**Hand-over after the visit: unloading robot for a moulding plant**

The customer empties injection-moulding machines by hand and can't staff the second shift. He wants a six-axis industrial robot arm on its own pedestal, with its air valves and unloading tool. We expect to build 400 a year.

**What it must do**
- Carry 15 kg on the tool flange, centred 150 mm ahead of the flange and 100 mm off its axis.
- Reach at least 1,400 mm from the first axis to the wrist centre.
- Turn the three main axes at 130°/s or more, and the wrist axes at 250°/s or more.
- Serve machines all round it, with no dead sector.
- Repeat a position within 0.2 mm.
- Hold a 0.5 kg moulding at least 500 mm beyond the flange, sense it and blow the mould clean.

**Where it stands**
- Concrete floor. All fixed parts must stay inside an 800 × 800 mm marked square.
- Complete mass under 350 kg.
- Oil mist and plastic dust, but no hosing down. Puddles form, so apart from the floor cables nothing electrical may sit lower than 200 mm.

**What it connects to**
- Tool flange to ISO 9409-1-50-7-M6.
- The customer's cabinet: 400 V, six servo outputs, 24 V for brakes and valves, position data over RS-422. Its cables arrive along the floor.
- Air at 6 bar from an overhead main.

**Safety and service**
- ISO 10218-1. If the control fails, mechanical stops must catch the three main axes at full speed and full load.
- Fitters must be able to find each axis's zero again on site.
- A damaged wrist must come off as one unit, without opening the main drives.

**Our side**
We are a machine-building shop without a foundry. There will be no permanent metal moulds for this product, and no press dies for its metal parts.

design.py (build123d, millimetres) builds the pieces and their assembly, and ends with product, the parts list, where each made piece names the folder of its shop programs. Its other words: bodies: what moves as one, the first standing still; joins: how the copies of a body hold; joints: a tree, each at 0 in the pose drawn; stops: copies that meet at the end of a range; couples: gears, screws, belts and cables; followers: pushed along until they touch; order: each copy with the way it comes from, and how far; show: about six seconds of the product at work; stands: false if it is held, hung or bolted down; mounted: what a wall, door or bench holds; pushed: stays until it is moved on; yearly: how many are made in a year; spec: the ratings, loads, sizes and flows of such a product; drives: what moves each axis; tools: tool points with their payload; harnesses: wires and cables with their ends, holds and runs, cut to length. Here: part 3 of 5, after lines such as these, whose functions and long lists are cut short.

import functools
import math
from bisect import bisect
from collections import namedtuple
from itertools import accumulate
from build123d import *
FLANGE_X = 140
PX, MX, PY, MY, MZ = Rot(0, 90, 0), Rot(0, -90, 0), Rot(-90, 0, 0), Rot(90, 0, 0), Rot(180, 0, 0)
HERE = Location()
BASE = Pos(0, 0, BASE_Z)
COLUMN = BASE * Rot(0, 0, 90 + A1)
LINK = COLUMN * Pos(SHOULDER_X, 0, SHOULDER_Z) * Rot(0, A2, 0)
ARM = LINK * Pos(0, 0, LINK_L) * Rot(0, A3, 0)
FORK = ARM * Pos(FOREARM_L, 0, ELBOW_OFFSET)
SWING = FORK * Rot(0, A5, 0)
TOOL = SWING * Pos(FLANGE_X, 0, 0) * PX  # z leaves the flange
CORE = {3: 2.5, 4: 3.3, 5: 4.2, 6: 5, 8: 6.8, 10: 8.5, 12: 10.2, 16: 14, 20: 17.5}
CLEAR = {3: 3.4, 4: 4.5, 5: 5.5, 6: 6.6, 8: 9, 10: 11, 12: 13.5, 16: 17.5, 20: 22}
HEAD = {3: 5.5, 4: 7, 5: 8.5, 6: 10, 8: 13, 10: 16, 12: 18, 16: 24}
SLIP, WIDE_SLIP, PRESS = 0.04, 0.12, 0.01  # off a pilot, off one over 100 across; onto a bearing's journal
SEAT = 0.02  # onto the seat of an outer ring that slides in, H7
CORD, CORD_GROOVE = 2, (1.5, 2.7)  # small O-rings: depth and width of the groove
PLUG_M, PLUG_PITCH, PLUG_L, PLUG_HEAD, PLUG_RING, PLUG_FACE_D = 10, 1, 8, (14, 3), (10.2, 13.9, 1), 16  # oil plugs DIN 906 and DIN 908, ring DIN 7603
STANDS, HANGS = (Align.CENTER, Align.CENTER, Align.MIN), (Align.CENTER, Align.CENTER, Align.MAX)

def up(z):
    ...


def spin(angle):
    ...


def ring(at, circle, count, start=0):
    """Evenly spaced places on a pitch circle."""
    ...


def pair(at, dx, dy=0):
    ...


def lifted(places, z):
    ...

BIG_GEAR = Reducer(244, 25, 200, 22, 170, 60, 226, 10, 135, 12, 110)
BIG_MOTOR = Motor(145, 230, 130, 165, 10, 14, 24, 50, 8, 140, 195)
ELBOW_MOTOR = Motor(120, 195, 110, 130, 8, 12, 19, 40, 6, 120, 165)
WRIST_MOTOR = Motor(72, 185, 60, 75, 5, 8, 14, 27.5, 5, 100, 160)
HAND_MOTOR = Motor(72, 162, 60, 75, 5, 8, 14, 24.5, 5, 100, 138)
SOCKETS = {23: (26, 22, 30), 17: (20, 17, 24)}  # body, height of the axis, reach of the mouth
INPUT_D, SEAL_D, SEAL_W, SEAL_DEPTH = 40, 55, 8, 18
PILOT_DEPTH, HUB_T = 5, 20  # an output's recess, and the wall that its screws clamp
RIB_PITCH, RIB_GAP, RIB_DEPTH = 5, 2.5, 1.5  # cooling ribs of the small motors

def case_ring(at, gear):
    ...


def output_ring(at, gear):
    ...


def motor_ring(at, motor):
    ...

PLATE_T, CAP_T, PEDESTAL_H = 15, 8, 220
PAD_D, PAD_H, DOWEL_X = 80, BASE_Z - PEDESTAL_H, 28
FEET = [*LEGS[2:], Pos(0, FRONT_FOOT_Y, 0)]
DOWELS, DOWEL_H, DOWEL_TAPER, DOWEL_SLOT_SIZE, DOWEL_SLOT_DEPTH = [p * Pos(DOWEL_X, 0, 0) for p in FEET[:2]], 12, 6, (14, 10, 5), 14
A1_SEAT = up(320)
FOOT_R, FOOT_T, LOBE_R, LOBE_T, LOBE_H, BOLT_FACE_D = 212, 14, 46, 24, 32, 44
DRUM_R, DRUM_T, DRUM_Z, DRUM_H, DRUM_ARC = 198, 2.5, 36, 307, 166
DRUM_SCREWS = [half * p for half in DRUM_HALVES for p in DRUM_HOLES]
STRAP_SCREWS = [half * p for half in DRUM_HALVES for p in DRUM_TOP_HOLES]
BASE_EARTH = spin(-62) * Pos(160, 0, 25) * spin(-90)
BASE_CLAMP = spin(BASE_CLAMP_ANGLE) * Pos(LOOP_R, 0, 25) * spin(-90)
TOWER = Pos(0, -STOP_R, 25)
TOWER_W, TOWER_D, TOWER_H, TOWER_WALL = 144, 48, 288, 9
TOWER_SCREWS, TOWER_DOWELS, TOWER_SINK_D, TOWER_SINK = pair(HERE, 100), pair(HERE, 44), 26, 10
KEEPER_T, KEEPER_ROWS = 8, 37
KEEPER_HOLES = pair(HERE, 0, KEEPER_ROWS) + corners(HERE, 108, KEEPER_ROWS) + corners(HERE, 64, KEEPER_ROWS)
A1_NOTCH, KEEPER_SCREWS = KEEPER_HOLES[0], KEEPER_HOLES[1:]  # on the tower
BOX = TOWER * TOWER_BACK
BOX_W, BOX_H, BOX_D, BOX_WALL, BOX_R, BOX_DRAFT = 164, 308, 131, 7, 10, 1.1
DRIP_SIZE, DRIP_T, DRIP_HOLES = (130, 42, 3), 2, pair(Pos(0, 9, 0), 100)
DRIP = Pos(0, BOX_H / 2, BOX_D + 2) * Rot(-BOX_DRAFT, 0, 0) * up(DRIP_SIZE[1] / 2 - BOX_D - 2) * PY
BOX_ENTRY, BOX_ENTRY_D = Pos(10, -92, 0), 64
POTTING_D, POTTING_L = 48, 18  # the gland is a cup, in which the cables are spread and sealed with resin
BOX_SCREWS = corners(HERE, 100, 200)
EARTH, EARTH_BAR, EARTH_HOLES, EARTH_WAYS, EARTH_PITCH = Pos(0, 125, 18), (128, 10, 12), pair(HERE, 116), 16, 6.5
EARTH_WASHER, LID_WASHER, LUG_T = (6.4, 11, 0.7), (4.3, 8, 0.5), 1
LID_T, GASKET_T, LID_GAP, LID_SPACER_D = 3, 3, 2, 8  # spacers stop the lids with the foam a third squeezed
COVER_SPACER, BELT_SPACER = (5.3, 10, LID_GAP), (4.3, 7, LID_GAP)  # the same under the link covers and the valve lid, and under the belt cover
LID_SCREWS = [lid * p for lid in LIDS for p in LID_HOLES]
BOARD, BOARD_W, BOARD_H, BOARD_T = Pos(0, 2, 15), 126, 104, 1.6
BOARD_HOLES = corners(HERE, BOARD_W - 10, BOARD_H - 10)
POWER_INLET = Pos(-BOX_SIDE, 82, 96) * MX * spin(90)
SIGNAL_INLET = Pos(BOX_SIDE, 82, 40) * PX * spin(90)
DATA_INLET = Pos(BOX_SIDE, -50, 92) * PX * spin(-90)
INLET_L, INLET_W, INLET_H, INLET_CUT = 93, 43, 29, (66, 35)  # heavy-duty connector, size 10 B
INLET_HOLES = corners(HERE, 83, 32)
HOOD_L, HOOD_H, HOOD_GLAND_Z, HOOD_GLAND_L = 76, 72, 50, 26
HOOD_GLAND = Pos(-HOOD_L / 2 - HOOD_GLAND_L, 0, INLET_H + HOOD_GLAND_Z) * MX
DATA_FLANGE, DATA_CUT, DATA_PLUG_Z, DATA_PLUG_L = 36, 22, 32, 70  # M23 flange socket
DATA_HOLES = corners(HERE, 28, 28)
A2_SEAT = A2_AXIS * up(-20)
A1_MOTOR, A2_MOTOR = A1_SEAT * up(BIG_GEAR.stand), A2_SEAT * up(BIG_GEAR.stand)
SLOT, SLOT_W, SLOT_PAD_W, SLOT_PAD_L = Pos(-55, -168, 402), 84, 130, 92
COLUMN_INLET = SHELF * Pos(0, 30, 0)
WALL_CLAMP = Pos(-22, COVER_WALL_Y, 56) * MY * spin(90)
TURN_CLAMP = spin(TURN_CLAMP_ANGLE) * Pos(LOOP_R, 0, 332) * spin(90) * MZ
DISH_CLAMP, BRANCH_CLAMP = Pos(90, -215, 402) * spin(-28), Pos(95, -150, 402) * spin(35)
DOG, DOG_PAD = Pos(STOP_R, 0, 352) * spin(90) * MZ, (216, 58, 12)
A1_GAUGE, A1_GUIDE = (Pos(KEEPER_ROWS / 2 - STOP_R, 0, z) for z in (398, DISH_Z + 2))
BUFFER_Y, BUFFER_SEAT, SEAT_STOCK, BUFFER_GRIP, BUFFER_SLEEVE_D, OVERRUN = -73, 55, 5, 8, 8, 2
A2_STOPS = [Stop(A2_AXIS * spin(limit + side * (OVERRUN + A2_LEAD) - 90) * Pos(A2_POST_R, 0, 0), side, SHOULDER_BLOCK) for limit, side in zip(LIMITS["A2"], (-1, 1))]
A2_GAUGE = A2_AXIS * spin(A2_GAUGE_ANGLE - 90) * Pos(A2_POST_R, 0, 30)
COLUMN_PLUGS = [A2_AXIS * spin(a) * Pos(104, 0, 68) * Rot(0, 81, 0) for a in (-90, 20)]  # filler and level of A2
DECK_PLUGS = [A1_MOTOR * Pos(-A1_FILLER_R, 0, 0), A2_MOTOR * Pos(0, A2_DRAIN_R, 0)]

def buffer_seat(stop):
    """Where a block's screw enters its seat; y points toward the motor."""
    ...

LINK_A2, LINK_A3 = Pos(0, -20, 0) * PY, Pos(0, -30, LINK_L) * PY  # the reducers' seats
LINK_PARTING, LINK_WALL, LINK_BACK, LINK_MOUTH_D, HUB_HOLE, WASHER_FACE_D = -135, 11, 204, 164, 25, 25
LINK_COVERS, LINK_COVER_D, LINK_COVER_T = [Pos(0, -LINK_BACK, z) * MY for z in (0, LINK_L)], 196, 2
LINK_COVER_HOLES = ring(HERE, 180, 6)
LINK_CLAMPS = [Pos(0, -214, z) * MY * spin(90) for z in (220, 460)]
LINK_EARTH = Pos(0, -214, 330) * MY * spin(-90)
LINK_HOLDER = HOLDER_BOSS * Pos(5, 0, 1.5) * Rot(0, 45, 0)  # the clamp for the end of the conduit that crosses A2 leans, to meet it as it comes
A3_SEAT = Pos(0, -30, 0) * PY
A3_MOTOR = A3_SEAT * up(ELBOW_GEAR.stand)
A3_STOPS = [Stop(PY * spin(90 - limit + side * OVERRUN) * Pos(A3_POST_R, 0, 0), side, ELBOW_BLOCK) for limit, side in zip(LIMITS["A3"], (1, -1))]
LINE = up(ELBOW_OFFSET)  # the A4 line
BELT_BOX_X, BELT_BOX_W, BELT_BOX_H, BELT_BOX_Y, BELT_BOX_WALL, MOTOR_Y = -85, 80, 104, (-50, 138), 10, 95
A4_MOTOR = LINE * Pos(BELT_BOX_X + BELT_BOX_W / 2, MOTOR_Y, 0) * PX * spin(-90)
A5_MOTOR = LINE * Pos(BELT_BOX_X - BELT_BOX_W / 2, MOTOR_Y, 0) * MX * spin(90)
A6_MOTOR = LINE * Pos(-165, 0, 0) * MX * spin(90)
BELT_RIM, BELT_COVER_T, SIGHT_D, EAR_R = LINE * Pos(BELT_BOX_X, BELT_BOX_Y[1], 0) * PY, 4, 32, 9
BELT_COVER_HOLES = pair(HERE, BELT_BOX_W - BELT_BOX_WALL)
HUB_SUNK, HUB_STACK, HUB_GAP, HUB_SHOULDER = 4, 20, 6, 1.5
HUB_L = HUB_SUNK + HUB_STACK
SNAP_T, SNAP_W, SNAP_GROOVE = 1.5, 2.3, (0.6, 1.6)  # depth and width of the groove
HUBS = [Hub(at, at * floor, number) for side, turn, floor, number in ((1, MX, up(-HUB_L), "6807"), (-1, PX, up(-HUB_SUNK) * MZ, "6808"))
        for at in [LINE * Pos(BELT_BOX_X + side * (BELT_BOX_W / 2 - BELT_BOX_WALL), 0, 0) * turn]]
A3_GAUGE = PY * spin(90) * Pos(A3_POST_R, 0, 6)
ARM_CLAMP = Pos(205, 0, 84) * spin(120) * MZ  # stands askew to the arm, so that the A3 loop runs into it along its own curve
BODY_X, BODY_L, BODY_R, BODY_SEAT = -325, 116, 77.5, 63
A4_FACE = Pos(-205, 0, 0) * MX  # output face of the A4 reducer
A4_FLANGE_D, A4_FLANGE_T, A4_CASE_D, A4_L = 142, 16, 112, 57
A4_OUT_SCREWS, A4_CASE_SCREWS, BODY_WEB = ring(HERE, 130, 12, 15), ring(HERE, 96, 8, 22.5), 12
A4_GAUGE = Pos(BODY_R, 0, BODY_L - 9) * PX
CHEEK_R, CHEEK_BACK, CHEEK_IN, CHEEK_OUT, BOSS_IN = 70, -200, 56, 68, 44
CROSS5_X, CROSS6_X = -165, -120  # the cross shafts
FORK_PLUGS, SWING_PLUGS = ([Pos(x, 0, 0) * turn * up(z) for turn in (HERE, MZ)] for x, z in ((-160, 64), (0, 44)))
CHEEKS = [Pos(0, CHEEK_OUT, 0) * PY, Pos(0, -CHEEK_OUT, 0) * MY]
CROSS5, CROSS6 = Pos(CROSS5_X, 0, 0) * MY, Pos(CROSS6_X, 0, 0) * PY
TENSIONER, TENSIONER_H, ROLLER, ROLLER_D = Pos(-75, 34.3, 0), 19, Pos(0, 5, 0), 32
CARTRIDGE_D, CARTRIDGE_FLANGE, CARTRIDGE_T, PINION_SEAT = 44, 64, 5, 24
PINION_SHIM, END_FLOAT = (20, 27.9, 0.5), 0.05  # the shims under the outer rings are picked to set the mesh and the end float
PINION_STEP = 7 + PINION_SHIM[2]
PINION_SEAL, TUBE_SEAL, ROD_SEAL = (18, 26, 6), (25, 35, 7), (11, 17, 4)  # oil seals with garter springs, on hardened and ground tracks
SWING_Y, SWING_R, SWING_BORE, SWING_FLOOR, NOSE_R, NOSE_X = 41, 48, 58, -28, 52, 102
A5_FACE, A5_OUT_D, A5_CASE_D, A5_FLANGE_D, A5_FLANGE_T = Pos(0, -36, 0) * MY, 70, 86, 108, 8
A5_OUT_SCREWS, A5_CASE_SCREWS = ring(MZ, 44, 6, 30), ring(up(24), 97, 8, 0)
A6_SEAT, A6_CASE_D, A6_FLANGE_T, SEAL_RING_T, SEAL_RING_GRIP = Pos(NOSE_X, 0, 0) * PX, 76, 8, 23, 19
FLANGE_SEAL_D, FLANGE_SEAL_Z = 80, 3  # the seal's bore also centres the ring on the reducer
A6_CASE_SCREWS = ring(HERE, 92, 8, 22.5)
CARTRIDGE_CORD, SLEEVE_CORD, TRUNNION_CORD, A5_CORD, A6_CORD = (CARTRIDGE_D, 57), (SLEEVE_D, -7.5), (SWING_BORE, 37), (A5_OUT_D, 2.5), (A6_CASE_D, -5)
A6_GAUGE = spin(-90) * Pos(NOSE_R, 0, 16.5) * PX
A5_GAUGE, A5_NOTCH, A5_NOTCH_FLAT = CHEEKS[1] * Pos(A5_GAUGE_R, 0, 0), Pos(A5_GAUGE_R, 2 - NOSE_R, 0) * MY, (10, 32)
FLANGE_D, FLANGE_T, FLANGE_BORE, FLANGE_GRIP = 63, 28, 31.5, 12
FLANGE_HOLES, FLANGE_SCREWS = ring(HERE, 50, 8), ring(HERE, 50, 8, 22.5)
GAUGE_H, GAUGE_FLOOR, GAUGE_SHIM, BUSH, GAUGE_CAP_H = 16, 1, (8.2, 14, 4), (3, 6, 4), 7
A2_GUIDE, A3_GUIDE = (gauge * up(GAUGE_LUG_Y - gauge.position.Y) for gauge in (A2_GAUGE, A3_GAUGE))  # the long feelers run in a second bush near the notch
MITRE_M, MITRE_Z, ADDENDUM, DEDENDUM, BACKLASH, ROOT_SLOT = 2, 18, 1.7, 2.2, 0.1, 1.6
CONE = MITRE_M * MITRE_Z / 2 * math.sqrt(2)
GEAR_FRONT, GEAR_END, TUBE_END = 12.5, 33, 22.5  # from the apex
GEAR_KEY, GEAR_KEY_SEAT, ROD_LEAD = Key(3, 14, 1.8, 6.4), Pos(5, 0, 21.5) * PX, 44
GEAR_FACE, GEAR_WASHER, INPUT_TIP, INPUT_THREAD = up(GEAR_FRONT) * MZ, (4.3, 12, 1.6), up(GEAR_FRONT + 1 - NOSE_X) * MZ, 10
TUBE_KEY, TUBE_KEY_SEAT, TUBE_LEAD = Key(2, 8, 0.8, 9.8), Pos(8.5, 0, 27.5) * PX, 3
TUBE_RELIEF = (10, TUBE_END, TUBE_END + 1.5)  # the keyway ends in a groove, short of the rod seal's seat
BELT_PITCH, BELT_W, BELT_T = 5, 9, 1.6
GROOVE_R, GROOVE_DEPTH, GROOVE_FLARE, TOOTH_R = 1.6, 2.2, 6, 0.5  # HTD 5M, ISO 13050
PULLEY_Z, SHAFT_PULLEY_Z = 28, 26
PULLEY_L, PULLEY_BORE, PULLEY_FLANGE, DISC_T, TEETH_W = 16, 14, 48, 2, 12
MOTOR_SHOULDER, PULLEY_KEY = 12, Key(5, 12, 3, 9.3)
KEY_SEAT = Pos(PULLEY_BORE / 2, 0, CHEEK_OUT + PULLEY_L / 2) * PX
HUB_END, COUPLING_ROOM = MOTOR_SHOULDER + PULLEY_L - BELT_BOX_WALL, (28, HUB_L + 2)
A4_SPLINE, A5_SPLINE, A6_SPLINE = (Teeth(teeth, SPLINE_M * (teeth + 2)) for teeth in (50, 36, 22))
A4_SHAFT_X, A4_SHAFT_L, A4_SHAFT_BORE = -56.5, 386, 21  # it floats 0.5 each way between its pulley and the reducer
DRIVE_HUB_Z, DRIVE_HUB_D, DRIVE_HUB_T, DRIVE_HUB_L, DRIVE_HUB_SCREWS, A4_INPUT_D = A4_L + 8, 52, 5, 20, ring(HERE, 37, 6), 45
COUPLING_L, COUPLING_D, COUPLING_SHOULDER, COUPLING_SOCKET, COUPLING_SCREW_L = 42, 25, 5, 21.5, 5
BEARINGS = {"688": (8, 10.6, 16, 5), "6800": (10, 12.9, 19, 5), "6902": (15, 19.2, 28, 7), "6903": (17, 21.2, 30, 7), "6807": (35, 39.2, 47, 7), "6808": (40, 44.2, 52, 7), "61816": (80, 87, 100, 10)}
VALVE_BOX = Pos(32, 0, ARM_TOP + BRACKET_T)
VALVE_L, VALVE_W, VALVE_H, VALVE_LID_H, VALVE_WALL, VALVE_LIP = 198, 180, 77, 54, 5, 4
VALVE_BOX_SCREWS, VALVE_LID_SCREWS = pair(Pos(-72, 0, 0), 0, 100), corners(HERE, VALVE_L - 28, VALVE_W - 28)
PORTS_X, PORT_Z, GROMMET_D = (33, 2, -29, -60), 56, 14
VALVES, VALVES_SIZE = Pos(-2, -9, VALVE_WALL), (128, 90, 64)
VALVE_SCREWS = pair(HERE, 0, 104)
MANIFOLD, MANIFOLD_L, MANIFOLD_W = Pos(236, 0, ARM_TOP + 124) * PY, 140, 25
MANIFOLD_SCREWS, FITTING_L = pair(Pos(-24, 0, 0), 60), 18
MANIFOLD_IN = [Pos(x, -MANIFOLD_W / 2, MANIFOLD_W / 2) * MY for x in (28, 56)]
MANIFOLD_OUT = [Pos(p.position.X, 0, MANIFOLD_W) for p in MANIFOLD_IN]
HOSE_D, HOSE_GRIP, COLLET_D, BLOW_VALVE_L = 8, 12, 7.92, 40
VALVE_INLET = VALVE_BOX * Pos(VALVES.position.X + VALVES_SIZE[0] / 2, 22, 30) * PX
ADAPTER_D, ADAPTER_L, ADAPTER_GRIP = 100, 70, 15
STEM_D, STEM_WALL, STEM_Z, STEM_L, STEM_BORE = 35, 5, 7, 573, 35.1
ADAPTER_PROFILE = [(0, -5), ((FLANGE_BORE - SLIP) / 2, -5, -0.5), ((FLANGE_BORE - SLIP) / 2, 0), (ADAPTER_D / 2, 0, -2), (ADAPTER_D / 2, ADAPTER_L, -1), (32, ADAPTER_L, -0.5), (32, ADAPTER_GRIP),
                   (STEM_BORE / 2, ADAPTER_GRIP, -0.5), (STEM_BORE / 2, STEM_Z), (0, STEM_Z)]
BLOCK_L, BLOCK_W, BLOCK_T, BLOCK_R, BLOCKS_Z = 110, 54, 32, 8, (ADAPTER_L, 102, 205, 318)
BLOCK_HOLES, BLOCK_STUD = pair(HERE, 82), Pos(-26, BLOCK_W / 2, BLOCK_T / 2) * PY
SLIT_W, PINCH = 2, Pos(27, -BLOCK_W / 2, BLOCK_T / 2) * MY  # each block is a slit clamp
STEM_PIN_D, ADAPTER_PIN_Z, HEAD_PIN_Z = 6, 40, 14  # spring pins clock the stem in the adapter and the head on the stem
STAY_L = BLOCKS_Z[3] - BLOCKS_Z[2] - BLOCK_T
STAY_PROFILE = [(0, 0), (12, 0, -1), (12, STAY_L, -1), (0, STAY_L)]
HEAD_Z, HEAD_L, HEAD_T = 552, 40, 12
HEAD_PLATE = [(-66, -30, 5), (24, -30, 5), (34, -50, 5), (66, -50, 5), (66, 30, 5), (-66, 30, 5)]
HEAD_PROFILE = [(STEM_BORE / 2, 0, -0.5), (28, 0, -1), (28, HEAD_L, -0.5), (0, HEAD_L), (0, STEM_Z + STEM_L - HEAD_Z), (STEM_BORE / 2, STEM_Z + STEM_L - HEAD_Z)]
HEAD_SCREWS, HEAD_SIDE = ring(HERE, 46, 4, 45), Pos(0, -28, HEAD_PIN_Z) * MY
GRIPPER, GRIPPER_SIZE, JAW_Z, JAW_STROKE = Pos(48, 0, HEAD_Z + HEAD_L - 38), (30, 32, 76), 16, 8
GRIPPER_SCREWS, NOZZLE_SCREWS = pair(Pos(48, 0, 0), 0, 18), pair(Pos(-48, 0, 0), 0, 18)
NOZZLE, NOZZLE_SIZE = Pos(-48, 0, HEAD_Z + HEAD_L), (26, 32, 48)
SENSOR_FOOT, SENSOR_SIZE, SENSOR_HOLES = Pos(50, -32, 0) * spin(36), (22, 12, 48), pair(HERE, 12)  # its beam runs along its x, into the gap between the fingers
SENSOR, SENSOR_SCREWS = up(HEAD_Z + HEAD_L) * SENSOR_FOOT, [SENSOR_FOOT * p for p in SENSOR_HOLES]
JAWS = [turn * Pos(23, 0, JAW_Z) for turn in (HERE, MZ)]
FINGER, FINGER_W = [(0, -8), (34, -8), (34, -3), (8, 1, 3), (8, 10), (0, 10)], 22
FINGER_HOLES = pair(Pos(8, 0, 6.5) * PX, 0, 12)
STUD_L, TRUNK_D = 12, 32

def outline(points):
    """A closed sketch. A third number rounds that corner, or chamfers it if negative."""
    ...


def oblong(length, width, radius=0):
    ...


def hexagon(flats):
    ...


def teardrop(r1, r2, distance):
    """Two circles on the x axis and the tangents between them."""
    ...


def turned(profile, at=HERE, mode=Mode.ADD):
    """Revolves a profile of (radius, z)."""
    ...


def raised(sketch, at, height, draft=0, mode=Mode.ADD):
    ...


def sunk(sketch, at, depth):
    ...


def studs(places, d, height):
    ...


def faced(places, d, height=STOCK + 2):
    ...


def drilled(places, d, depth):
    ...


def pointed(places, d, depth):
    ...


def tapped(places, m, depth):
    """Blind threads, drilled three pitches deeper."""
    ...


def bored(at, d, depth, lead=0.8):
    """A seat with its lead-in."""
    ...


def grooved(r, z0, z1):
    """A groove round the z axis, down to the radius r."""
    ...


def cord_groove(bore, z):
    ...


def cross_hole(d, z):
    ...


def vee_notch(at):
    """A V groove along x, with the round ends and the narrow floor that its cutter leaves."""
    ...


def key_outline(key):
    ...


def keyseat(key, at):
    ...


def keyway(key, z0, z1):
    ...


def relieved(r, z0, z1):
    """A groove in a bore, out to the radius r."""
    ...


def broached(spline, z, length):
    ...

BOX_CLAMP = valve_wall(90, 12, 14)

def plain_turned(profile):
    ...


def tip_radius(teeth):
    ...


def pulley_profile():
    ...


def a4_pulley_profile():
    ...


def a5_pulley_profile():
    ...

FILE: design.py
def groove_side(teeth):
    """One side of the belt groove on +x, from its floor: ends of the root arc, of the flank and of the tip's rounding."""
    tip, flare = tip_radius(teeth), math.radians(GROOVE_FLARE)
    along, across = Vector(math.cos(flare), math.sin(flare)), Vector(-math.sin(flare), math.cos(flare))
    foot = Vector(tip - GROOVE_DEPTH + GROOVE_R, 0) + across * GROOVE_R
    start = foot + across * TOOTH_R
    flank = math.sqrt((tip - TOOTH_R) ** 2 - start.dot(across) ** 2) - start.dot(along)
    return [Vector(tip - GROOVE_DEPTH, 0), foot, foot + along * flank, (start + along * flank).normalized() * tip]


def grooves(teeth):
    floor, foot, shoulder, tip = groove_side(teeth)
    with BuildSketch() as groove:
        with BuildLine():
            RadiusArc(floor, foot, GROOVE_R)
            Line(foot, shoulder)
            RadiusArc(shoulder, tip, -TOOTH_R)
            Polyline(tip, (tip.X + 1, tip.Y), (tip.X + 1, 0))
            mirror(about=Plane.XZ)
        make_face()
    with BuildSketch() as sketch:
        with PolarLocations(0, teeth):
            add(groove.sketch)
    return sketch.sketch


def make_pulley():
    with BuildPart() as pulley:
        turned(pulley_profile())
        sunk(grooves(PULLEY_Z), up(PULLEY_L), TEETH_W)
        keyway(PULLEY_KEY, 0, PULLEY_L)
    return pulley.part


def make_a4_pulley():
    with BuildPart() as pulley:
        turned(a4_pulley_profile())
        sunk(grooves(SHAFT_PULLEY_Z), up(HUB_END), TEETH_W)
        broached(A4_SPLINE, -HUB_L, HUB_L + HUB_END)
    return pulley.part


def make_a5_pulley():
    with BuildPart() as pulley:
        turned(a5_pulley_profile())
        sunk(grooves(SHAFT_PULLEY_Z), up(HUB_END), TEETH_W)
        broached(A5_SPLINE, -HUB_L, HUB_L + HUB_END)
    return pulley.part


def make_pulley_disc():
    with BuildPart() as disc:
        Cylinder(PULLEY_FLANGE / 2, DISC_T, align=STANDS)
        drilled([up(DISC_T)], CLEAR[5], DISC_T)
    return disc.part


def mitre_rim():
    """Face cone and back cone of a mitre gear; z runs from the apex."""
    pitch, rise = MITRE_M * MITRE_Z / 2, ADDENDUM / math.sqrt(2)
    return [(GEAR_FRONT * (pitch + rise) / (pitch - rise), GEAR_FRONT), (pitch + rise - 0.2, (pitch + rise - 0.2) * (pitch - rise) / (pitch + rise)),
            (pitch + rise - 0.2, pitch - rise + 0.2), (pitch - 3, pitch + 3)]


@functools.cache
def mitre_gap():
    """One tooth gap, with the involute of the virtual spur gear on the back cone."""
    pressure = math.radians(20)
    involute = lambda a: math.tan(a) - a
    flank = []
    for radius in (CONE - DEDENDUM, CONE, CONE + ADDENDUM + 0.6):
        turn = (math.pi * MITRE_M + BACKLASH) / (4 * CONE) + involute(math.acos(min(CONE * math.cos(pressure) / radius, 1))) - involute(pressure)
        r = radius / math.sqrt(2)
        flank.append(Vector(r * math.cos(turn * math.sqrt(2)), r * math.sin(turn * math.sqrt(2)), MITRE_M * MITRE_Z - r))
    wires = []
    for distance in (0.58 * CONE, 1.06 * CONE):
        left = [p * (distance * math.sqrt(2) / (p.X + p.Z)) for p in flank]
        left[0] = Vector(left[0].X, max(left[0].Y, ROOT_SLOT / 2), left[0].Z)
        right = [Vector(p.X, -p.Y, p.Z) for p in left]
        wires.append(Wire([Edge.make_three_point_arc(*left), Edge.make_line(left[2], right[2]), Edge.make_three_point_arc(*right[::-1]), Edge.make_line(right[0], left[0])]))
    return Solid.make_loft(wires, ruled=True)


def mitre_teeth():
    add([spin(360 * k / MITRE_Z) * mitre_gap() for k in range(MITRE_Z)], mode=Mode.SUBTRACT)


def mitre_gear_profile():
    return [(5 - PRESS / 2, GEAR_FRONT, -0.3), *mitre_rim(), (11, 21), (11, GEAR_END, -0.5), (5 - PRESS / 2, GEAR_END, -0.4)]


def hollow_gear_profile():
    seat, track, bore = (BEARINGS["6800"][2] + SEAT) / 2, TUBE_SEAL[0] / 2, 8.5 - PRESS
    return [(seat, GEAR_FRONT, -0.3), *mitre_rim(), (track, 21), (track, GEAR_END - 1, -0.5), (10.5, GEAR_END - 1), (10.5, GEAR_END), (bore, GEAR_END, -0.4), (bore, 18, -0.3), (seat, 18)]


def pinion_profile():
    end, journal = CHEEK_OUT + PULLEY_L - 0.5, 7.5 + PRESS / 2
    return [(0, GEAR_FRONT), *mitre_rim(), (9.5, 21), (9.5, PINION_SEAT), (journal, PINION_SEAT), (journal, CHEEK_OUT - 0.8), ((PULLEY_BORE - SLIP) / 2, CHEEK_OUT - 0.2),
            ((PULLEY_BORE - SLIP) / 2, end, -0.4), (0, end)]


def make_mitre_gear():
    with BuildPart() as gear:
        turned(mitre_gear_profile())
        mitre_teeth()
        keyway(GEAR_KEY, GEAR_FRONT, GEAR_END)
    return gear.part


def make_hollow_mitre_gear():
    with BuildPart() as gear:
        turned(hollow_gear_profile())
        mitre_teeth()
        relieved(*TUBE_RELIEF)
        keyway(TUBE_KEY, TUBE_RELIEF[2], GEAR_END)
    return gear.part


def make_mitre_pinion():
    with BuildPart() as pinion:
        turned(pinion_profile())
        mitre_teeth()
        keyseat(PULLEY_KEY, KEY_SEAT)
        tapped([up(pinion_profile()[-1][1])], 5, 12)
    return pinion.part


def make_air_manifold():
    with BuildPart() as manifold:
        Box(MANIFOLD_L, MANIFOLD_W, MANIFOLD_W, align=STANDS)
        drilled(lifted(MANIFOLD_SCREWS, MANIFOLD_W), CLEAR[5], MANIFOLD_W)
        drilled(MANIFOLD_IN + MANIFOLD_OUT, 8, 9)
        pointed(MANIFOLD_IN + MANIFOLD_OUT, CORE[8], 17)
    return manifold.part


def make_tool_adapter():
    with BuildPart() as adapter:
        turned(ADAPTER_PROFILE)
        drilled(lifted(FLANGE_HOLES[1:], ADAPTER_GRIP), CLEAR[6], ADAPTER_GRIP)
        drilled(lifted(FLANGE_HOLES[:1], ADAPTER_GRIP), 6, ADAPTER_GRIP)
        tapped(lifted(BLOCK_HOLES, ADAPTER_L), 8, 19)
        cross_hole(STEM_PIN_D, ADAPTER_PIN_Z)
    return adapter.part


def make_tool_stem():
    with BuildPart() as stem:
        Cylinder(STEM_D / 2, STEM_L, align=STANDS)
        drilled([up(STEM_L)], STEM_D - 2 * STEM_WALL, STEM_L)
        for z in (ADAPTER_PIN_Z, HEAD_Z + HEAD_PIN_Z):
            cross_hole(STEM_PIN_D, z - STEM_Z)
    return stem.part


def make_stem_block():
    with BuildPart() as block:
        raised(oblong(BLOCK_L, BLOCK_W, BLOCK_R), HERE, BLOCK_T)
        bored(up(BLOCK_T), STEM_BORE, BLOCK_T)
        drilled(lifted(BLOCK_HOLES, BLOCK_T), CLEAR[8], BLOCK_T)
        tapped([BLOCK_STUD], 8, 14)
        Box(BLOCK_L, SLIT_W, BLOCK_T, align=(Align.MIN, Align.CENTER, Align.MIN), mode=Mode.SUBTRACT)
        drilled([PINCH], CLEAR[8], BLOCK_W / 2)
        drilled([PINCH], 8, BLOCK_W)
    return block.part


def make_tool_stay():
    with BuildPart() as stay:
        turned(STAY_PROFILE)
        tapped([MZ, up(STAY_L)], 8, 16)
    return stay.part


def make_head_boss():
    with BuildPart() as boss:
        turned(HEAD_PROFILE)
        tapped(lifted(HEAD_SCREWS, HEAD_L), 5, 10)
        drilled([HEAD_SIDE], 8, 13)
        cross_hole(STEM_PIN_D, HEAD_PIN_Z)
    return boss.part


def make_head_plate():
    with BuildPart() as plate:
        extrude(outline(HEAD_PLATE), HEAD_T)
        drilled(lifted(HEAD_SCREWS + GRIPPER_SCREWS + NOZZLE_SCREWS, HEAD_T), CLEAR[5], HEAD_T)
        drilled(lifted(SENSOR_SCREWS, HEAD_T), CLEAR[3], HEAD_T)
    return plate.part


def make_finger():
    with BuildPart() as finger:
        extrude(MY * outline(FINGER), FINGER_W / 2, both=True)
        drilled(FINGER_HOLES, CLEAR[3], 8)
    return finger.part


# ================================================================ bought parts
@functools.cache
def screw(standard, m, length):
    with BuildPart() as piece:
        shank = [(0, -length), (m / 2, -length, -min(0.12 * m, 0.6)), (m / 2, 0)]
        top = {"ISO4762": m, "ISO7380": 0.55 * m, "DIN908": PLUG_HEAD[1]}.get(standard, 0)
        if standard == "DIN908":
            shank += [(PLUG_HEAD[0] / 2, 0), (PLUG_HEAD[0] / 2, top, -0.5)]
        if standard == "ISO4762":
            shank += [(HEAD[m] / 2, 0), (HEAD[m] / 2, top, -0.09 * m)]
        if standard == "ISO7380":
            shank += [(0.95 * m, 0), (0.95 * m, 0.15 * top), (0.75 * m, 0.62 * top), (0.4 * m, top)]
        turned([*shank, (0, top)])
        if standard == "ISO4017":
            raised(hexagon(1.5 * m), HERE, 0.625 * m)
        else:
            sunk(hexagon({"ISO4762": 0.8, "ISO7380": 0.6}.get(standard, 0.5) * m), up(top), 0.55 * top or 0.39 * length)
    return piece.part


def washer(bore, outside, width, z=0):
    return plain_turned([(bore / 2, z), (outside / 2, z), (outside / 2, z + width), (bore / 2, z + width)])


def inner_ring(number):
    bore, split, _, width = BEARINGS[number]
    r, u = split / 2, width / 3
    return plain_turned([(bore / 2, 0), (r, 0), (r, u), (r + 0.5, u), (r + 0.5, 2 * u), (r, 2 * u), (r, width), (bore / 2, width)])


def outer_ring(number):
    _, split, outside, width = BEARINGS[number]
    r, u = split / 2 + 0.05, width / 3 - 0.05
    return plain_turned([(outside / 2, 0), (r, 0), (r, u), (r + 0.5, u), (r + 0.5, width - u), (r, width - u), (r, width), (outside / 2, width)])


def lip_seal(bore, outside, width=SEAL_W):
    u = width / 8
    r, rim = bore / 2 - 0.4 * u, outside / 2 + 0.12  # free sizes of the lip and the rubber jacket
    return plain_turned([(r, u), (r + 2 * u, 0), (r + 3 * u, 6 * u), (rim - 2 * u, 6 * u), (rim - 2 * u, 0), (rim, 0), (rim, width), (r + u, width), (r, 3 * u)])


def o_ring(bore, cord=3):
    with BuildPart() as piece:
        Torus((bore + cord) / 2, cord / 2)
    return piece.part


def small_o_ring(bore):
    return o_ring(bore - 2 * CORD_GROOVE[0], CORD)


def gauge_bush():
    return washer(BUSH[0] + SLIP, BUSH[1] + PRESS, BUSH[2])


def gauge_cap():
    return plain_turned([(6, -GAUGE_CAP_H), (7.5, -GAUGE_CAP_H), (7.5, 2, -0.8), (0, 2), (0, 0), (6, 0)])


def drain_cap():
    with BuildPart() as cap:
        raised(hexagon(17), up(-8), 12)
        drilled([HERE], 10, 8)
    return cap.part


def earth_bar():
    length, width, height = EARTH_BAR
    with BuildPart() as bar:
        Box(length, width, height, align=STANDS)
        faced(EARTH_HOLES, CLEAR[6], height)
        with Locations(up(height)):
            with GridLocations(EARTH_PITCH, 1, EARTH_WAYS, 1):
                Cylinder(2.5, 3, align=STANDS)
    return bar.part


def dowel(d, length):
    r = (d + PRESS) / 2  # m6
    return plain_turned([(0, 0), (r, 0, -d / 10), (r, length, -d / 10), (0, length)])


def locating_pin():
    shank, head, top = (10 + PRESS) / 2, (10 - SEAT) / 2, PAD_H + DOWEL_H
    return plain_turned([(0, 0), (shank, 0, -1), (shank, PAD_H - 1), (head, PAD_H), (head, top - DOWEL_TAPER), (head - DOWEL_TAPER / 3, top), (0, top)])


def snap_ring(hub):
    r = BEARINGS[hub.bearing][2] / 2 + SNAP_GROOVE[0]
    with BuildPart() as piece:
        add(washer(2 * (r - SNAP_W), 2 * r, SNAP_T))
        raised(oblong(10, 8), Pos(r, 0, 0), SNAP_T, mode=Mode.SUBTRACT)
    return piece.part


def spring_pin(length):
    return washer(3.6, STEM_PIN_D + 4 * PRESS, length, -length / 2)


def anchor():
    """What stands above the floor of an anchor with its washer and nut."""
    with BuildPart() as piece:
        turned([(0, -PLATE_T), (8, -PLATE_T), (8, 0), (15, 0), (15, 3), (8, 3), (8, 21, -1), (0, 21)])
        raised(hexagon(24), up(3), 13)
    return piece.part


def clamp_nut():
    with BuildPart() as nut:
        raised(hexagon(13), HERE, 6.8)
        drilled([up(6.8)], 8, 6.8)
    return nut.part


def parallel_key(key):
    with BuildPart() as piece:
        raised(key_outline(key), up(-key.depth), key.width)
    return piece.part


def reducer_case(gear):
    r, body, spigot = gear.output / 2 + 0.03, gear.spigot / 2 + 1.5, (gear.spigot - WIDE_SLIP) / 2
    with BuildPart() as case:
        turned([(r, 8 - gear.depth), (body, 8 - gear.depth, -1), (body, -gear.flange_t), (gear.flange / 2, -gear.flange_t), (gear.flange / 2, 0), (spigot, 0), (spigot, 8), (gear.spigot / 2 - 2.5, 8),
                (gear.spigot / 2 - 2.5, 12), (spigot, 12), (spigot, gear.spigot_h, -1), (r, gear.spigot_h), (r, -1.95), (r + 6, -1.95), (r + 6, -30.05), (r, -30.05)])
        drilled(lifted(case_ring(HERE, gear), gear.flange_t), CLEAR[gear.case_m], gear.flange_t)
    return case.part


def reducer_output(gear):
    r, bore = (gear.output - SLIP) / 2, INPUT_D / 2 + 0.04
    with BuildPart() as output:
        turned([(0, -gear.depth), (r, -gear.depth, -1), (r, -30), (r + 6, -30), (r + 6, -2), (r, -2), (r, gear.spigot_h - 2), (bore, gear.spigot_h - 2), (bore, -3.95), (bore + 6, -3.95),
                (bore + 6, -28.05), (bore, -28.05), (bore, 8 - gear.depth), (0, 8 - gear.depth)])
        drilled(output_ring(HERE, gear), gear.out_m, 24)
        if gear is BIG_GEAR:
            faced([up(-gear.depth)], 10, 8)  # oil drain
    return output.part


def reducer_input(gear, motor):
    r, top = INPUT_D / 2, gear.stand - 8
    with BuildPart() as shaft:
        turned([(0, 10 - gear.depth), (r, 10 - gear.depth), (r, -28), (r + 6, -28), (r + 6, -4), (r, -4), (r, top, -1.5), (0, top)])
        bored(up(top), motor.shaft + 0.02, motor.shaft_l - 6, 0.5)
        sunk(oblong(8, motor.key + 0.02), Pos(motor.shaft / 2 - 0.7, 0, top), motor.shaft_l - 6)
    return shaft.part


def socket_seats(motor):
    shift = 12 if motor.side < 100 else 0
    return [Pos(x, motor.side / 2, z) * PY for x, z in ((-shift, motor.power_z), (shift, motor.signal_z))]


def motor_rooms(motor):
    """Radius, start and end of the rooms for rotor, brake and resolver."""
    s, n = motor.side, motor.length
    return [(round(0.27 * s), 24, round(0.58 * n)), (round(0.33 * s), round(0.62 * n), round(0.78 * n)), (round(0.24 * s), round(0.84 * n), n - 12)]


def motor_stator(motor):
    side, corner = motor.side, 0.26 * motor.side if motor.side > 100 else 6
    octagon = lambda s: outline([(i * s / 2, j * s / 2, -corner) for i, j in ((1, 1), (-1, 1), (-1, -1), (1, -1))])
    with BuildPart() as stator:
        raised(oblong(side, side, 0.09 * side), HERE, motor.flange_t)
        raised(octagon(side), up(motor.flange_t), 14)
        raised(octagon(side - 3), up(motor.flange_t + 14), motor.power_z - 22 - motor.flange_t - 14)
        raised(octagon(side), up(motor.power_z - 22), motor.length - 6 - motor.power_z + 22)
        turned([(0, motor.length - 6), (0.46 * side, motor.length - 6), (0.44 * side, motor.length - 2), (0.16 * side, motor.length - 2), (0.15 * side, motor.length), (0, motor.length)])
        for z in (motor.signal_z - 16, motor.length - 9):  # seams of the brake housing and the end shield
            raised(octagon(side + 2) - octagon(side - 1.6), up(z), 0.8, mode=Mode.SUBTRACT)
        turned([(0.29 * side, motor.length), (0.3 * side, motor.length - 3), (0.31 * side, motor.length)], mode=Mode.SUBTRACT)
        cover_screws = ring(up(motor.length - 2), 0.76 * side, 4)
        studs(cover_screws, 0.06 * side, 1.5)
        for head in lifted(cover_screws, 1.5):
            sunk(hexagon(0.025 * side), head, 1.2)
        if side < 100:
            for face in ring(up(motor.flange_t + 14), side - 3, 4):
                with Locations(face):
                    with GridLocations(1, RIB_PITCH, 1, 7):
                        Box(2 * RIB_DEPTH, RIB_GAP, motor.power_z - 36 - motor.flange_t, align=STANDS, mode=Mode.SUBTRACT)
        studs([MZ], motor.spigot - SLIP, 3)
        for hole in lifted(motor_ring(HERE, motor), motor.flange_t):
            raised(oblong(HEAD[motor.m] + 44, HEAD[motor.m] + 4, HEAD[motor.m] / 2 + 2), hole * Pos(20, 0, 0), motor.length, mode=Mode.SUBTRACT)
        drilled(lifted(motor_ring(HERE, motor), motor.flange_t), CLEAR[motor.m] + (0.5 if side < 100 else 0), motor.flange_t)
        faced([up(-3)], motor.shaft + 3.06, motor.length - 8)
        for r, z0, z1 in motor_rooms(motor):
            faced([up(z0)], 2 * r, z1 - z0)
        drilled(socket_seats(motor), 12, 6)
    return stator.part


def motor_rotor(motor):
    (core, z0, z1), r = motor_rooms(motor)[0], motor.shaft / 2
    shoulder = -{WRIST_MOTOR: MOTOR_SHOULDER, HAND_MOTOR: COUPLING_SHOULDER}.get(motor, 3)
    with BuildPart() as rotor:
        turned([(0, -motor.shaft_l), (r, -motor.shaft_l, -0.5), (r, shoulder), (r + 1.5, shoulder), (r + 1.5, z0 + 0.05), (core - 0.6, z0 + 0.05), (core - 0.6, z1 - 0.05), (r + 1.5, z1 - 0.05),
                (r + 1.5, motor.length - 13), (0, motor.length - 13)])
        raised(oblong(motor.shaft_l + shoulder - 3, motor.key, motor.key / 2), Pos(r - 2, 0, (shoulder - motor.shaft_l) / 2) * PX, 4)
        if motor is WRIST_MOTOR:
            drilled([up(-motor.shaft_l) * MZ], 5, 13)
    return rotor.part


def motor_insert(motor, room):
    """The holding brake (1) or the resolver (2)."""
    r, z0, z1 = motor_rooms(motor)[room]
    return washer(motor.shaft + 4, 2 * r, z1 - z0, z0)


def motor_socket(size):
    d, height, mouth = SOCKETS[size]
    with BuildPart() as socket:
        studs([MZ], 12, 5)
        raised(oblong(d, d, 4), HERE, height + d / 2)
        fillet(socket.edges().group_by(Axis.Z)[-1], 3)
        studs([up(height) * PX], size, mouth)
    return socket.part


def a4_output():
    with BuildPart() as output:
        turned([(13.5, 0), ((A4_FLANGE_D - SLIP) / 2, 0, -0.5), ((A4_FLANGE_D - SLIP) / 2, A4_FLANGE_T), (40, A4_FLANGE_T), (40, 22), (45, 22), (45, 34), (40, 34), (40, 50), (22.54, 50), (22.54, 44.05),
                (30.04, 44.05), (30.04, 29.95), (22.54, 29.95), (22.54, 7), (13.5, 7)])
        drilled(lifted(A4_OUT_SCREWS, A4_FLANGE_T), CLEAR[5], A4_FLANGE_T)
        vee_notch(Pos(-A4_FLANGE_D / 2, 0, 13) * MX)
    return output.part


def a4_case():
    r = (A4_CASE_D - SLIP) / 2
    with BuildPart() as case:
        turned([(40.04, A4_FLANGE_T + 1), (r, A4_FLANGE_T + 1), (r, A4_L, -0.5), (22.54, A4_L), (22.54, 51), (40.04, 51), (40.04, 34.05), (45.04, 34.05), (45.04, 21.95), (40.04, 21.95)])
        drilled(lifted(A4_CASE_SCREWS, A4_L), 6, 16)
    return case.part


def a4_input():
    bore, r = A4_SHAFT_BORE / 2, A4_INPUT_D / 2
    with BuildPart() as shaft:
        turned([(bore, 8), (r, 8), (r, 30), (30, 30), (30, 44), (r, 44), (r, DRIVE_HUB_Z, -0.5), (bore, DRIVE_HUB_Z)])
        drilled(lifted(DRIVE_HUB_SCREWS, DRIVE_HUB_Z), 3, 6)
    return shaft.part


def a5_output():
    r = (A5_OUT_D - SLIP) / 2
    with BuildPart() as output:
        turned([(0, 0), (r, 0, -0.5), (r, 11), (r + 4, 11), (r + 4, 19), (r, 19), (r, 26), (16.04, 26), (16.04, 17.95), (0, 17.95)])
        drilled(A5_OUT_SCREWS, 6, 14)
        grooved(*cord_groove(*A5_CORD))
    return output.part


def a5_case():
    r, body, top = A5_OUT_D / 2 + 0.02, (A5_CASE_D - SLIP) / 2, 24 + A5_FLANGE_T
    with BuildPart() as case:
        turned([(r, 7), (body, 7, -0.5), (body, 24), (A5_FLANGE_D / 2, 24), (A5_FLANGE_D / 2, top), (12, top), (12, top - 1), (8.54, top - 1), (8.54, 26.05), (r, 26.05), (r, 19.05), (r + 4, 19.05),
                (r + 4, 10.95), (r, 10.95)])
        faced(lifted(A5_CASE_SCREWS, 4), 7.6, 4)
        faced(A5_CASE_SCREWS, CLEAR[4], 4)
    return case.part


def a5_input():
    shoulder = 24 + A5_FLANGE_T
    end = shoulder + PULLEY_L - 0.5
    with BuildPart() as shaft:
        turned([(0, 18), (16, 18), (16, 26), (8.5, 26), (8.5, shoulder), (PULLEY_BORE / 2, shoulder), (PULLEY_BORE / 2, end, -0.5), (0, end)])
        raised(key_outline(PULLEY_KEY), Pos(5, 0, shoulder + PULLEY_L / 2) * PX, 4)
        drilled([up(end)], 5, 13)
    return shaft.part

def a6_case():
    body, pilot, top = (A6_CASE_D - SLIP) / 2, (FLANGE_SEAL_D - SLIP) / 2, A6_FLANGE_T + FLANGE_SEAL_Z - 0.5
    with BuildPart() as case:
        turned([(7.54, -62), (18, -62, -1), (18, -25), (body, -25, -0.8), (body, 0), (NOSE_R, 0), (NOSE_R, A6_FLANGE_T), (pilot, A6_FLANGE_T), (pilot, top, -0.4), (35, top), (35, A6_FLANGE_T),
                (30.04, A6_FLANGE_T), (30.04, 0.05), (34.04, 0.05), (34.04, -8.05), (30.04, -8.05), (30.04, -20.05), (7.54, -20.05)])
        grooved(*cord_groove(*A6_CORD))
        faced(A6_CASE_SCREWS, CLEAR[4], A6_FLANGE_T)
    return case.part


def a6_output():
    top = FLANGE_X - FLANGE_T - NOSE_X
    with BuildPart() as output:
        turned([(0, -7.95), (18.04, -7.95), (18.04, -20), (30, -20), (30, -8), (34, -8), (34, 0), (30, 0), (30, top), (15, top, -0.5), (15, top - 4), (0, top - 4)])
        drilled(lifted(FLANGE_SCREWS, top), 4, 10)
    return output.part


def a6_input():
    tip, shoulder, r = INPUT_TIP.position.Z, GEAR_END - NOSE_X, (10 - SEAT) / 2  # f6
    with BuildPart() as shaft:
        turned([(0, tip), (r, tip, -0.5), (r, shoulder), (7.5, shoulder), (7.5, -20), (18, -20), (18, -8), (0, -8)])
        add(up(-NOSE_X) * GEAR_KEY_SEAT * parallel_key(GEAR_KEY))
        drilled([INPUT_TIP], 4, INPUT_THREAD)
    return shaft.part


def belt(teeth, other, distance):
    with BuildPart() as piece:
        raised(teardrop(tip_radius(teeth) + BELT_T, tip_radius(other) + BELT_T, distance), up(-BELT_W / 2), BELT_W)
        raised(teardrop(tip_radius(teeth), tip_radius(other), distance), up(-BELT_W / 2), BELT_W, mode=Mode.SUBTRACT)
    return piece.part


def clamp_head(clamp):
    return up(clamp.height) * Rot(0, clamp.tilt, 0)


def cable_clamp(clamp):
    r, head = clamp.bore / 2, clamp_head(clamp)
    with BuildPart() as piece:
        studs([MZ], 8, STUD_L)
        raised(hexagon(13), HERE, clamp.height - r - (2 if clamp.tilt else 1))
        turned([(r, -8, -1.5), (r + 4, -8, -1), (r + 4, 8, -1), (r, 8, -1.5)], head * PX)
        with Locations(*pair(head, 0, clamp.bore + 9)):
            Box(12, 7, 6)
    return piece.part


def inlet():
    with BuildPart() as housing:
        raised(oblong(INLET_L, INLET_W, 5), HERE, 4)
        raised(oblong(HOOD_L - 3, INLET_W, 5), up(4), INLET_H - 4)
        raised(oblong(INLET_CUT[0] - 2, INLET_CUT[1] - 2, 5), MZ, 12)
        drilled(lifted(INLET_HOLES, 4), CLEAR[4], 4)
        with Locations(*pair(up(INLET_H - 2), 0, INLET_W + 3)):
            Box(44, 3, 30)  # locking levers
    return housing.part


def hood():
    with BuildPart() as piece:
        raised(oblong(HOOD_L - 3, INLET_W, 5), up(INLET_H), HOOD_H)
        fillet(piece.edges().group_by(Axis.Z)[-1], 4)
        gland = HOOD_GLAND * up(-HOOD_GLAND_L)
        raised(hexagon(30), gland * up(-2), 10)
        turned([(0, 8), (14, 8), (14, HOOD_GLAND_L, 4), (0, HOOD_GLAND_L)], gland)
    return piece.part


def data_socket():
    with BuildPart() as socket:
        raised(oblong(DATA_FLANGE, DATA_FLANGE, 4), HERE, 3)
        studs([up(-12)], DATA_CUT - 1, 28)
        drilled(lifted(DATA_HOLES, 3), CLEAR[3], 3)
    return socket.part


def data_plug():
    with BuildPart() as plug:
        turned([(0, 16), (14, 16), (14, DATA_PLUG_Z + 14, 6), (0, DATA_PLUG_Z + 14)])
        turned([(0, 0), (10, 0), (10, 22), (15, 22, -1), (15, 34, -1), (12, 34), (12, 52), (14, 52), (14, DATA_PLUG_L, -3), (0, DATA_PLUG_L)], up(DATA_PLUG_Z) * PX)
    return plug.part


def entry_gland():
    r, cup, lip = BOX_ENTRY_D / 2, POTTING_D / 2, TRUNK_D / 2
    return plain_turned([(cup, BOX_WALL + 2), (r + 2.5, BOX_WALL + 2, -1), (r + 2.5, BOX_WALL), (r + 0.3, BOX_WALL), (r + 0.3, -TOWER_WALL), (r + 1.5, -TOWER_WALL), (r - 1, -TOWER_WALL - 3),
                         (lip, -TOWER_WALL - 3, -1), (lip, -TOWER_WALL), (cup, -TOWER_WALL)])


def entry_potting():
    return washer(TRUNK_D, POTTING_D, POTTING_L, -TOWER_WALL)


def tensioner_hub():
    with BuildPart() as hub:
        turned([(0, 0), (11.5, 0), (11.5, 4.95), (10, 4.95), (10, 15.05), (11.5, 15.05), (11.5, TENSIONER_H), (0, TENSIONER_H)], ROLLER)
        with Locations(*pair(ROLLER * up(TENSIONER_H), 29)):
            Box(10, 30, 3, align=HANGS, mode=Mode.SUBTRACT)  # spanner flats
        drilled([up(TENSIONER_H)], CLEAR[5], TENSIONER_H)
    return hub.part


def sight_plug():
    r, t = SIGHT_D / 2, BELT_COVER_T
    return plain_turned([(0, 2), (r + 3, 2, 1), (r + 3, 0), (r, 0), (r, -t), (r + 0.4, -t), (r - 0.5, -t - 3), (r - 1.5, -t - 3), (r - 1.5, 0), (0, 0)])


def grommet():
    r = GROMMET_D / 2
    return plain_turned([(4.5, 2), (r + 3, 2, -1), (r + 3, 0), (r, 0), (r, -VALVE_WALL), (r + 0.8, -VALVE_WALL), (r - 0.5, -VALVE_WALL - 2), (4.5, -VALVE_WALL - 2)])


def valve_vent():
    with BuildPart() as vent:
        turned([(0, -VALVE_WALL), (PLUG_M / 2, -VALVE_WALL), (PLUG_M / 2, 0), (6.5, 0), (6.5, 14, 2), (0, 14)])
        raised(hexagon(14), HERE, 5)
        drilled([up(8)], 6, 8 + VALVE_WALL)
    return vent.part


def link_gasket():
    """Foam gaskets are drawn as squeezed, with holes for the spacers that stop their covers."""
    with BuildPart() as gasket:
        add(washer(LINK_MOUTH_D, LINK_COVER_D, LID_GAP))
        faced(LINK_COVER_HOLES, COVER_SPACER[1], LID_GAP)
    return gasket.part


def belt_gasket():
    with BuildPart() as gasket:
        raised(oblong(BELT_BOX_W, BELT_BOX_H, 8), HERE, LID_GAP)
        raised(oblong(BELT_BOX_W - 2 * BELT_BOX_WALL, BELT_BOX_H - 16, 5), HERE, LID_GAP, mode=Mode.SUBTRACT)
        faced(BELT_COVER_HOLES, BELT_SPACER[1], LID_GAP)
    return gasket.part


def valve_gasket():
    with BuildPart() as gasket:
        raised(oblong(VALVE_L + 2 * VALVE_LIP - 1, VALVE_W + 2 * VALVE_LIP - 1, 15), HERE, LID_GAP)
        for length, width in ((VALVE_L - 2 * VALVE_WALL, VALVE_W - 40), (VALVE_L - 40, VALVE_W - 2 * VALVE_WALL)):  # leaves the screw posts covered
            raised(oblong(length, width, 5), HERE, LID_GAP, mode=Mode.SUBTRACT)
        faced(VALVE_LID_SCREWS, COVER_SPACER[1], LID_GAP)
    return gasket.part


def air_fitting(d=13, length=FITTING_L):
    with BuildPart() as fitting:
        turned([(0, -8), (4, -8), (4, 0), (d / 2, 0), (d / 2, length, -1), (0, length)])
        raised(hexagon(d + 1), HERE, 7)
        raised(hexagon(d + 1), up(length - 8), 6)  # union nut
        drilled([up(length)], 5, length + 8)
        drilled([up(length)], COLLET_D, HOSE_GRIP)
    return fitting.part


def spiral_hose(port, start, finish, d, turns, phase, stretch=1, tail=()):
    """From a port of the manifold into a coil between two points; a stretch over 1 opens its far turns."""
    mouth, along = MANIFOLD * port * up(FITTING_L), Vector(finish) - Vector(start)
    axis = Location(Plane(start, x_dir=along.cross(Vector(0, 1, 0)), z_dir=along))
    coil = [(axis * spin(phase + 60 * k) * Pos(d / 2, 0, along.length * (k / (6 * turns)) ** stretch)).position for k in range(round(6 * turns) + 1)]
    ends = [(VALVE_INLET * up(z)).position for z in tail]
    with BuildPart() as piece:
        with BuildLine() as path:
            stub = Line((mouth * up(-HOSE_GRIP)).position, (mouth * up(2)).position)
            Spline(stub @ 1, *coil, *ends[:1], tangents=[stub % 1, (ends[1] - ends[0] if ends else coil[-1] - coil[-2]).normalized()], tangent_scalars=(1, 1))
            if ends:
                Line(*ends)
        with BuildSketch(Plane(stub @ 0, z_dir=stub % 0)):
            Circle(HOSE_D / 2)
            Circle(2.5, mode=Mode.SUBTRACT)
        sweep(path=Wire([edge.trim(k / parts, (k + 1) / parts) for edge in path.edges() for parts in [math.ceil(edge.length / 500)] for k in range(parts)]))
    return piece.part


def valve_terminal():
    length, width, height = VALVES_SIZE
    with BuildPart() as valves:
        Box(length, width, height - 6, align=STANDS)
        with Locations(up(height - 6)):
            with GridLocations(length / 4, 1, 4, 1):
                Box(length / 4 - 4, width - 10, 6, align=STANDS)
        Box(20, width + 26, 4, align=STANDS)
        drilled(lifted(VALVE_SCREWS, 4), CLEAR[4], 4)
        drilled([(VALVE_BOX * VALVES).inverse() * VALVE_INLET], HOSE_D, HOSE_GRIP)
    return valves.part


def gripper_body():
    x, y, z = GRIPPER_SIZE
    with BuildPart() as body:
        Box(x, y, z)
        chamfer(body.edges().filter_by(Axis.Z), 1.5)
        for jaw in JAWS:
            with Locations(jaw * Pos(-15, 0, -JAW_STROKE / 2)):
                Box(6.1, 18.1, 14 + JAW_STROKE, mode=Mode.SUBTRACT)
            with Locations(jaw * Pos(-10, 0, -JAW_STROKE / 2)):
                Box(4.1, 10.1, 14 + JAW_STROKE, mode=Mode.SUBTRACT)
        drilled(pair(up(z / 2), 0, 18), 5, 10)
    return body.part


def gripper_jaw():
    with BuildPart() as jaw:
        for x, size in ((-15, (6, 18, 14)), (-10, (6, 10, 14))):
            with Locations((x, 0, 0)):
                Box(*size)
        with Locations((-3.9, 0, 1.5)):
            Box(7.8, FINGER_W, 17)
        drilled(lifted(FINGER_HOLES, -8), 3, 6)
    return jaw.part


def part_sensor():
    with BuildPart() as sensor:
        Box(*SENSOR_SIZE, align=HANGS)
        fillet(sensor.edges().filter_by(Axis.Z), 1.5)
        studs([Pos(SENSOR_SIZE[0] / 2, 0, -GRIPPER_SIZE[2] / 2) * PX], 8, 1)  # lens
        drilled(SENSOR_HOLES, 3, 10)
    return sensor.part


def blow_nozzle():
    length, _, height = NOZZLE_SIZE
    with BuildPart() as nozzle:
        Box(*NOZZLE_SIZE, align=HANGS)
        fillet(nozzle.edges().filter_by(Axis.Z), 3)
        drilled(pair(HERE, 0, 18), 5, 10)
        faced([up(-height)], 5, height - 12)
        drilled([Pos(-length / 2, 0, z) * MX for z in (-16, -24, -32)], 2, length / 2)
    return nozzle.part


# ================================================================ places in the product
def spot(frame, x=0, y=0, z=0):
    return [round(v, 4) for v in (frame * Pos(x, y, z)).position]


def way(frame, x=0, y=0, z=1):
    return [round(v, 8) for v in ((frame * Pos(x, y, z)).position - frame.position).normalized()]


def within(frame, places, z=0):
    return [frame * p * up(z) for p in places]


DRIVES = [COLUMN * A1_SEAT, COLUMN * A2_SEAT, ARM * A3_SEAT]
OUTPUTS = [BASE * A1_SEAT, LINK * LINK_A2, LINK * LINK_A3]
MOTORS = [COLUMN * A1_MOTOR, COLUMN * A2_MOTOR, ARM * A3_MOTOR * spin(-90), ARM * A4_MOTOR, ARM * A5_MOTOR, ARM * A6_MOTOR]
MOTOR_TYPES = [BIG_MOTOR, BIG_MOTOR, ELBOW_MOTOR, WRIST_MOTOR, WRIST_MOTOR, HAND_MOTOR]
SOCKET_TURNS = [0, 180, 0, -90, 90, 90]
POWER_SOCKETS, SIGNAL_SOCKETS = ([at * socket_seats(motor)[k] * spin(turn) for at, motor, turn in zip(MOTORS, MOTOR_TYPES, SOCKET_TURNS)] for k in (0, 1))
BODY = FORK * Pos(BODY_X, 0, 0) * PX
TAILS = [ARM * hub.at for hub in HUBS]
TAIL_BEARINGS = [[tail * up(z) for z in (-HUB_SUNK - 7, -HUB_L)] for tail in TAILS]
SNAP_RINGS = [ARM * hub.floor * up(HUB_STACK) for hub in HUBS]
DRIVE_HUB = FORK * A4_FACE * up(DRIVE_HUB_Z)
COUPLING = ARM * LINE * Pos(A6_MOTOR.position.X + COUPLING_SHOULDER, 0, 0) * PX
PINIONS = [FORK * CROSS5, FORK * CROSS6, SWING * PY]
GEARS = [FORK * Pos(CROSS5_X, 0, 0) * MX, FORK * Pos(CROSS6_X, 0, 0) * MX, SWING * PX]
PULLEYS = [*lifted(PINIONS, CHEEK_OUT), FORK * CHEEKS[1], *(at * MZ * up(MOTOR_SHOULDER) for at in MOTORS[3:5])]
BELT_Z = PULLEY_L - TEETH_W / 2
PINION_BEARINGS = [p * up(z) for p in PINIONS for z in (PINION_SEAT, CHEEK_OUT - 7)]
TENSIONERS = [FORK * face * TENSIONER for face in CHEEKS[::-1]]
PINION_SHIMS = [p * up(z) for p in PINIONS for z in (PINION_SEAT + 7, CHEEK_OUT - PINION_STEP - END_FLOAT)]
BUFFERS = [frame * buffer_seat(stop) for frame, stops in ((COLUMN, A2_STOPS), (ARM, A3_STOPS)) for stop in stops]
GUIDES = [COLUMN * A1_GUIDE, COLUMN * A2_GUIDE, ARM * A3_GUIDE]
BONDS = [BASE * BASE_EARTH, LINK * LINK_EARTH]
INLETS = [BASE * BOX * POWER_INLET, BASE * BOX * SIGNAL_INLET, COLUMN * SLOT * COLUMN_INLET]
GAUGES = [COLUMN * A1_GAUGE, COLUMN * A2_GAUGE, ARM * A3_GAUGE, BODY * A4_GAUGE * up(4), FORK * A5_GAUGE, SWING * A6_SEAT * up(A6_FLANGE_T) * A6_GAUGE]
TRUNK_CLAMPS = [BASE * BASE_CLAMP, COLUMN * TURN_CLAMP]
UPPER_CLAMPS = [COLUMN * DISH_CLAMP, *within(LINK, LINK_CLAMPS), ARM * ARM_CLAMP, COLUMN * SLOT * WALL_CLAMP]
HOSE_CLAMPS = [ARM * VALVE_BOX * BOX_CLAMP, TOOL * up(BLOCKS_Z[2]) * BLOCK_STUD * spin(90), LINK * LINK_HOLDER]
STEM_CLAMP = TOOL * up(BLOCKS_Z[3]) * BLOCK_STUD * spin(90)
FITTINGS = within(ARM * MANIFOLD, MANIFOLD_IN + MANIFOLD_OUT)
TOWER_TOP = BASE * TOWER * up(TOWER_H)
HEAD_TOP = TOOL * up(HEAD_Z + HEAD_L + HEAD_T)
WRIST_PLUGS = within(FORK, FORK_PLUGS) + within(SWING, SWING_PLUGS)
CAP, BUTTON, SET, TAPER_PLUG, COLLAR_PLUG = "ISO4762", "ISO7380", "ISO4026", "DIN906", "DIN908"

# name: body, standard, thread, length, places
# Cap screws are class 10.9, base bolts 8.8. Every thread but those of the earth screws and the collar plugs gets medium threadlocker
SCREWS = {
    "Base bolt": ("base", "ISO4017", 20, 60, within(BASE, FEET, LOBE_H + 3)),
    "A1 output screw": ("base", CAP, 12, 40, lifted(output_ring(OUTPUTS[0], BIG_GEAR), HUB_T)),
    "Tower screw": ("base", CAP, 16, 35, [BASE * TOWER * p * up(TOWER_SINK - TOWER.position.Z) * MZ for p in TOWER_SCREWS]),
    "Keeper screw": ("base", BUTTON, 6, 16, within(TOWER_TOP, KEEPER_SCREWS, KEEPER_T)),
    "Drum screw": ("base", BUTTON, 5, 10, within(BASE, DRUM_SCREWS, DRUM_T)),
    "Strap screw": ("base", BUTTON, 5, 6, within(BASE, STRAP_SCREWS, DRUM_T)),
    "Drip cover screw": ("base", BUTTON, 4, 8, within(BASE * BOX * DRIP, DRIP_HOLES, DRIP_T)),
    "Box screw": ("base", CAP, 6, 16, within(BASE * BOX, BOX_SCREWS, BOX_WALL)),
    "Lid screw": ("base", BUTTON, 4, 12, within(BASE * BOX, LID_SCREWS, LID_GAP + LID_T + LID_WASHER[2])),
    "Earth screw": ("base", CAP, 6, 20, within(BASE * BOX * EARTH, EARTH_HOLES, EARTH_WASHER[2] + EARTH_BAR[2])),
    "Base earth screw": ("base", CAP, 6, 10, lifted(BONDS[:1], EARTH_WASHER[2] + LUG_T)),  # over its ring lug
    "Link earth screw": ("link", CAP, 6, 12, lifted(BONDS[1:], EARTH_WASHER[2] + LUG_T)),
    "Board screw": ("base", CAP, 3, 8, within(BASE * BOX * BOARD, BOARD_HOLES, BOARD_T)),
    "Inlet screw": ("base", CAP, 4, 10, [at * p * up(4) for at in INLETS[:2] for p in INLET_HOLES]),
    "Data socket screw": ("base", CAP, 3, 8, within(BASE * BOX * DATA_INLET, DATA_HOLES, 3)),
    "A1 case screw": ("column", CAP, 10, 45, lifted(case_ring(DRIVES[0], BIG_GEAR), BIG_GEAR.flange_t)),
    "A2 case screw": ("column", CAP, 10, 45, lifted(case_ring(DRIVES[1], BIG_GEAR), BIG_GEAR.flange_t)),
    "A1 motor screw": ("column", CAP, 10, 30, lifted(motor_ring(MOTORS[0], BIG_MOTOR), BIG_MOTOR.flange_t)),
    "A2 motor screw": ("column", CAP, 10, 30, lifted(motor_ring(MOTORS[1], BIG_MOTOR), BIG_MOTOR.flange_t)),
    "Column oil plug": ("column", TAPER_PLUG, PLUG_M, PLUG_L, within(COLUMN, COLUMN_PLUGS + DECK_PLUGS, -2)),
    "Dog keeper screw": ("column", BUTTON, 6, 20, within(COLUMN * DOG, KEEPER_HOLES, KEEPER_T)),
    "A2 buffer screw": ("column", BUTTON, 6, 16, lifted(BUFFERS[:2], BUFFER_GRIP)),
    "A3 buffer screw": ("arm", BUTTON, 6, 16, lifted(BUFFERS[2:], BUFFER_GRIP)),
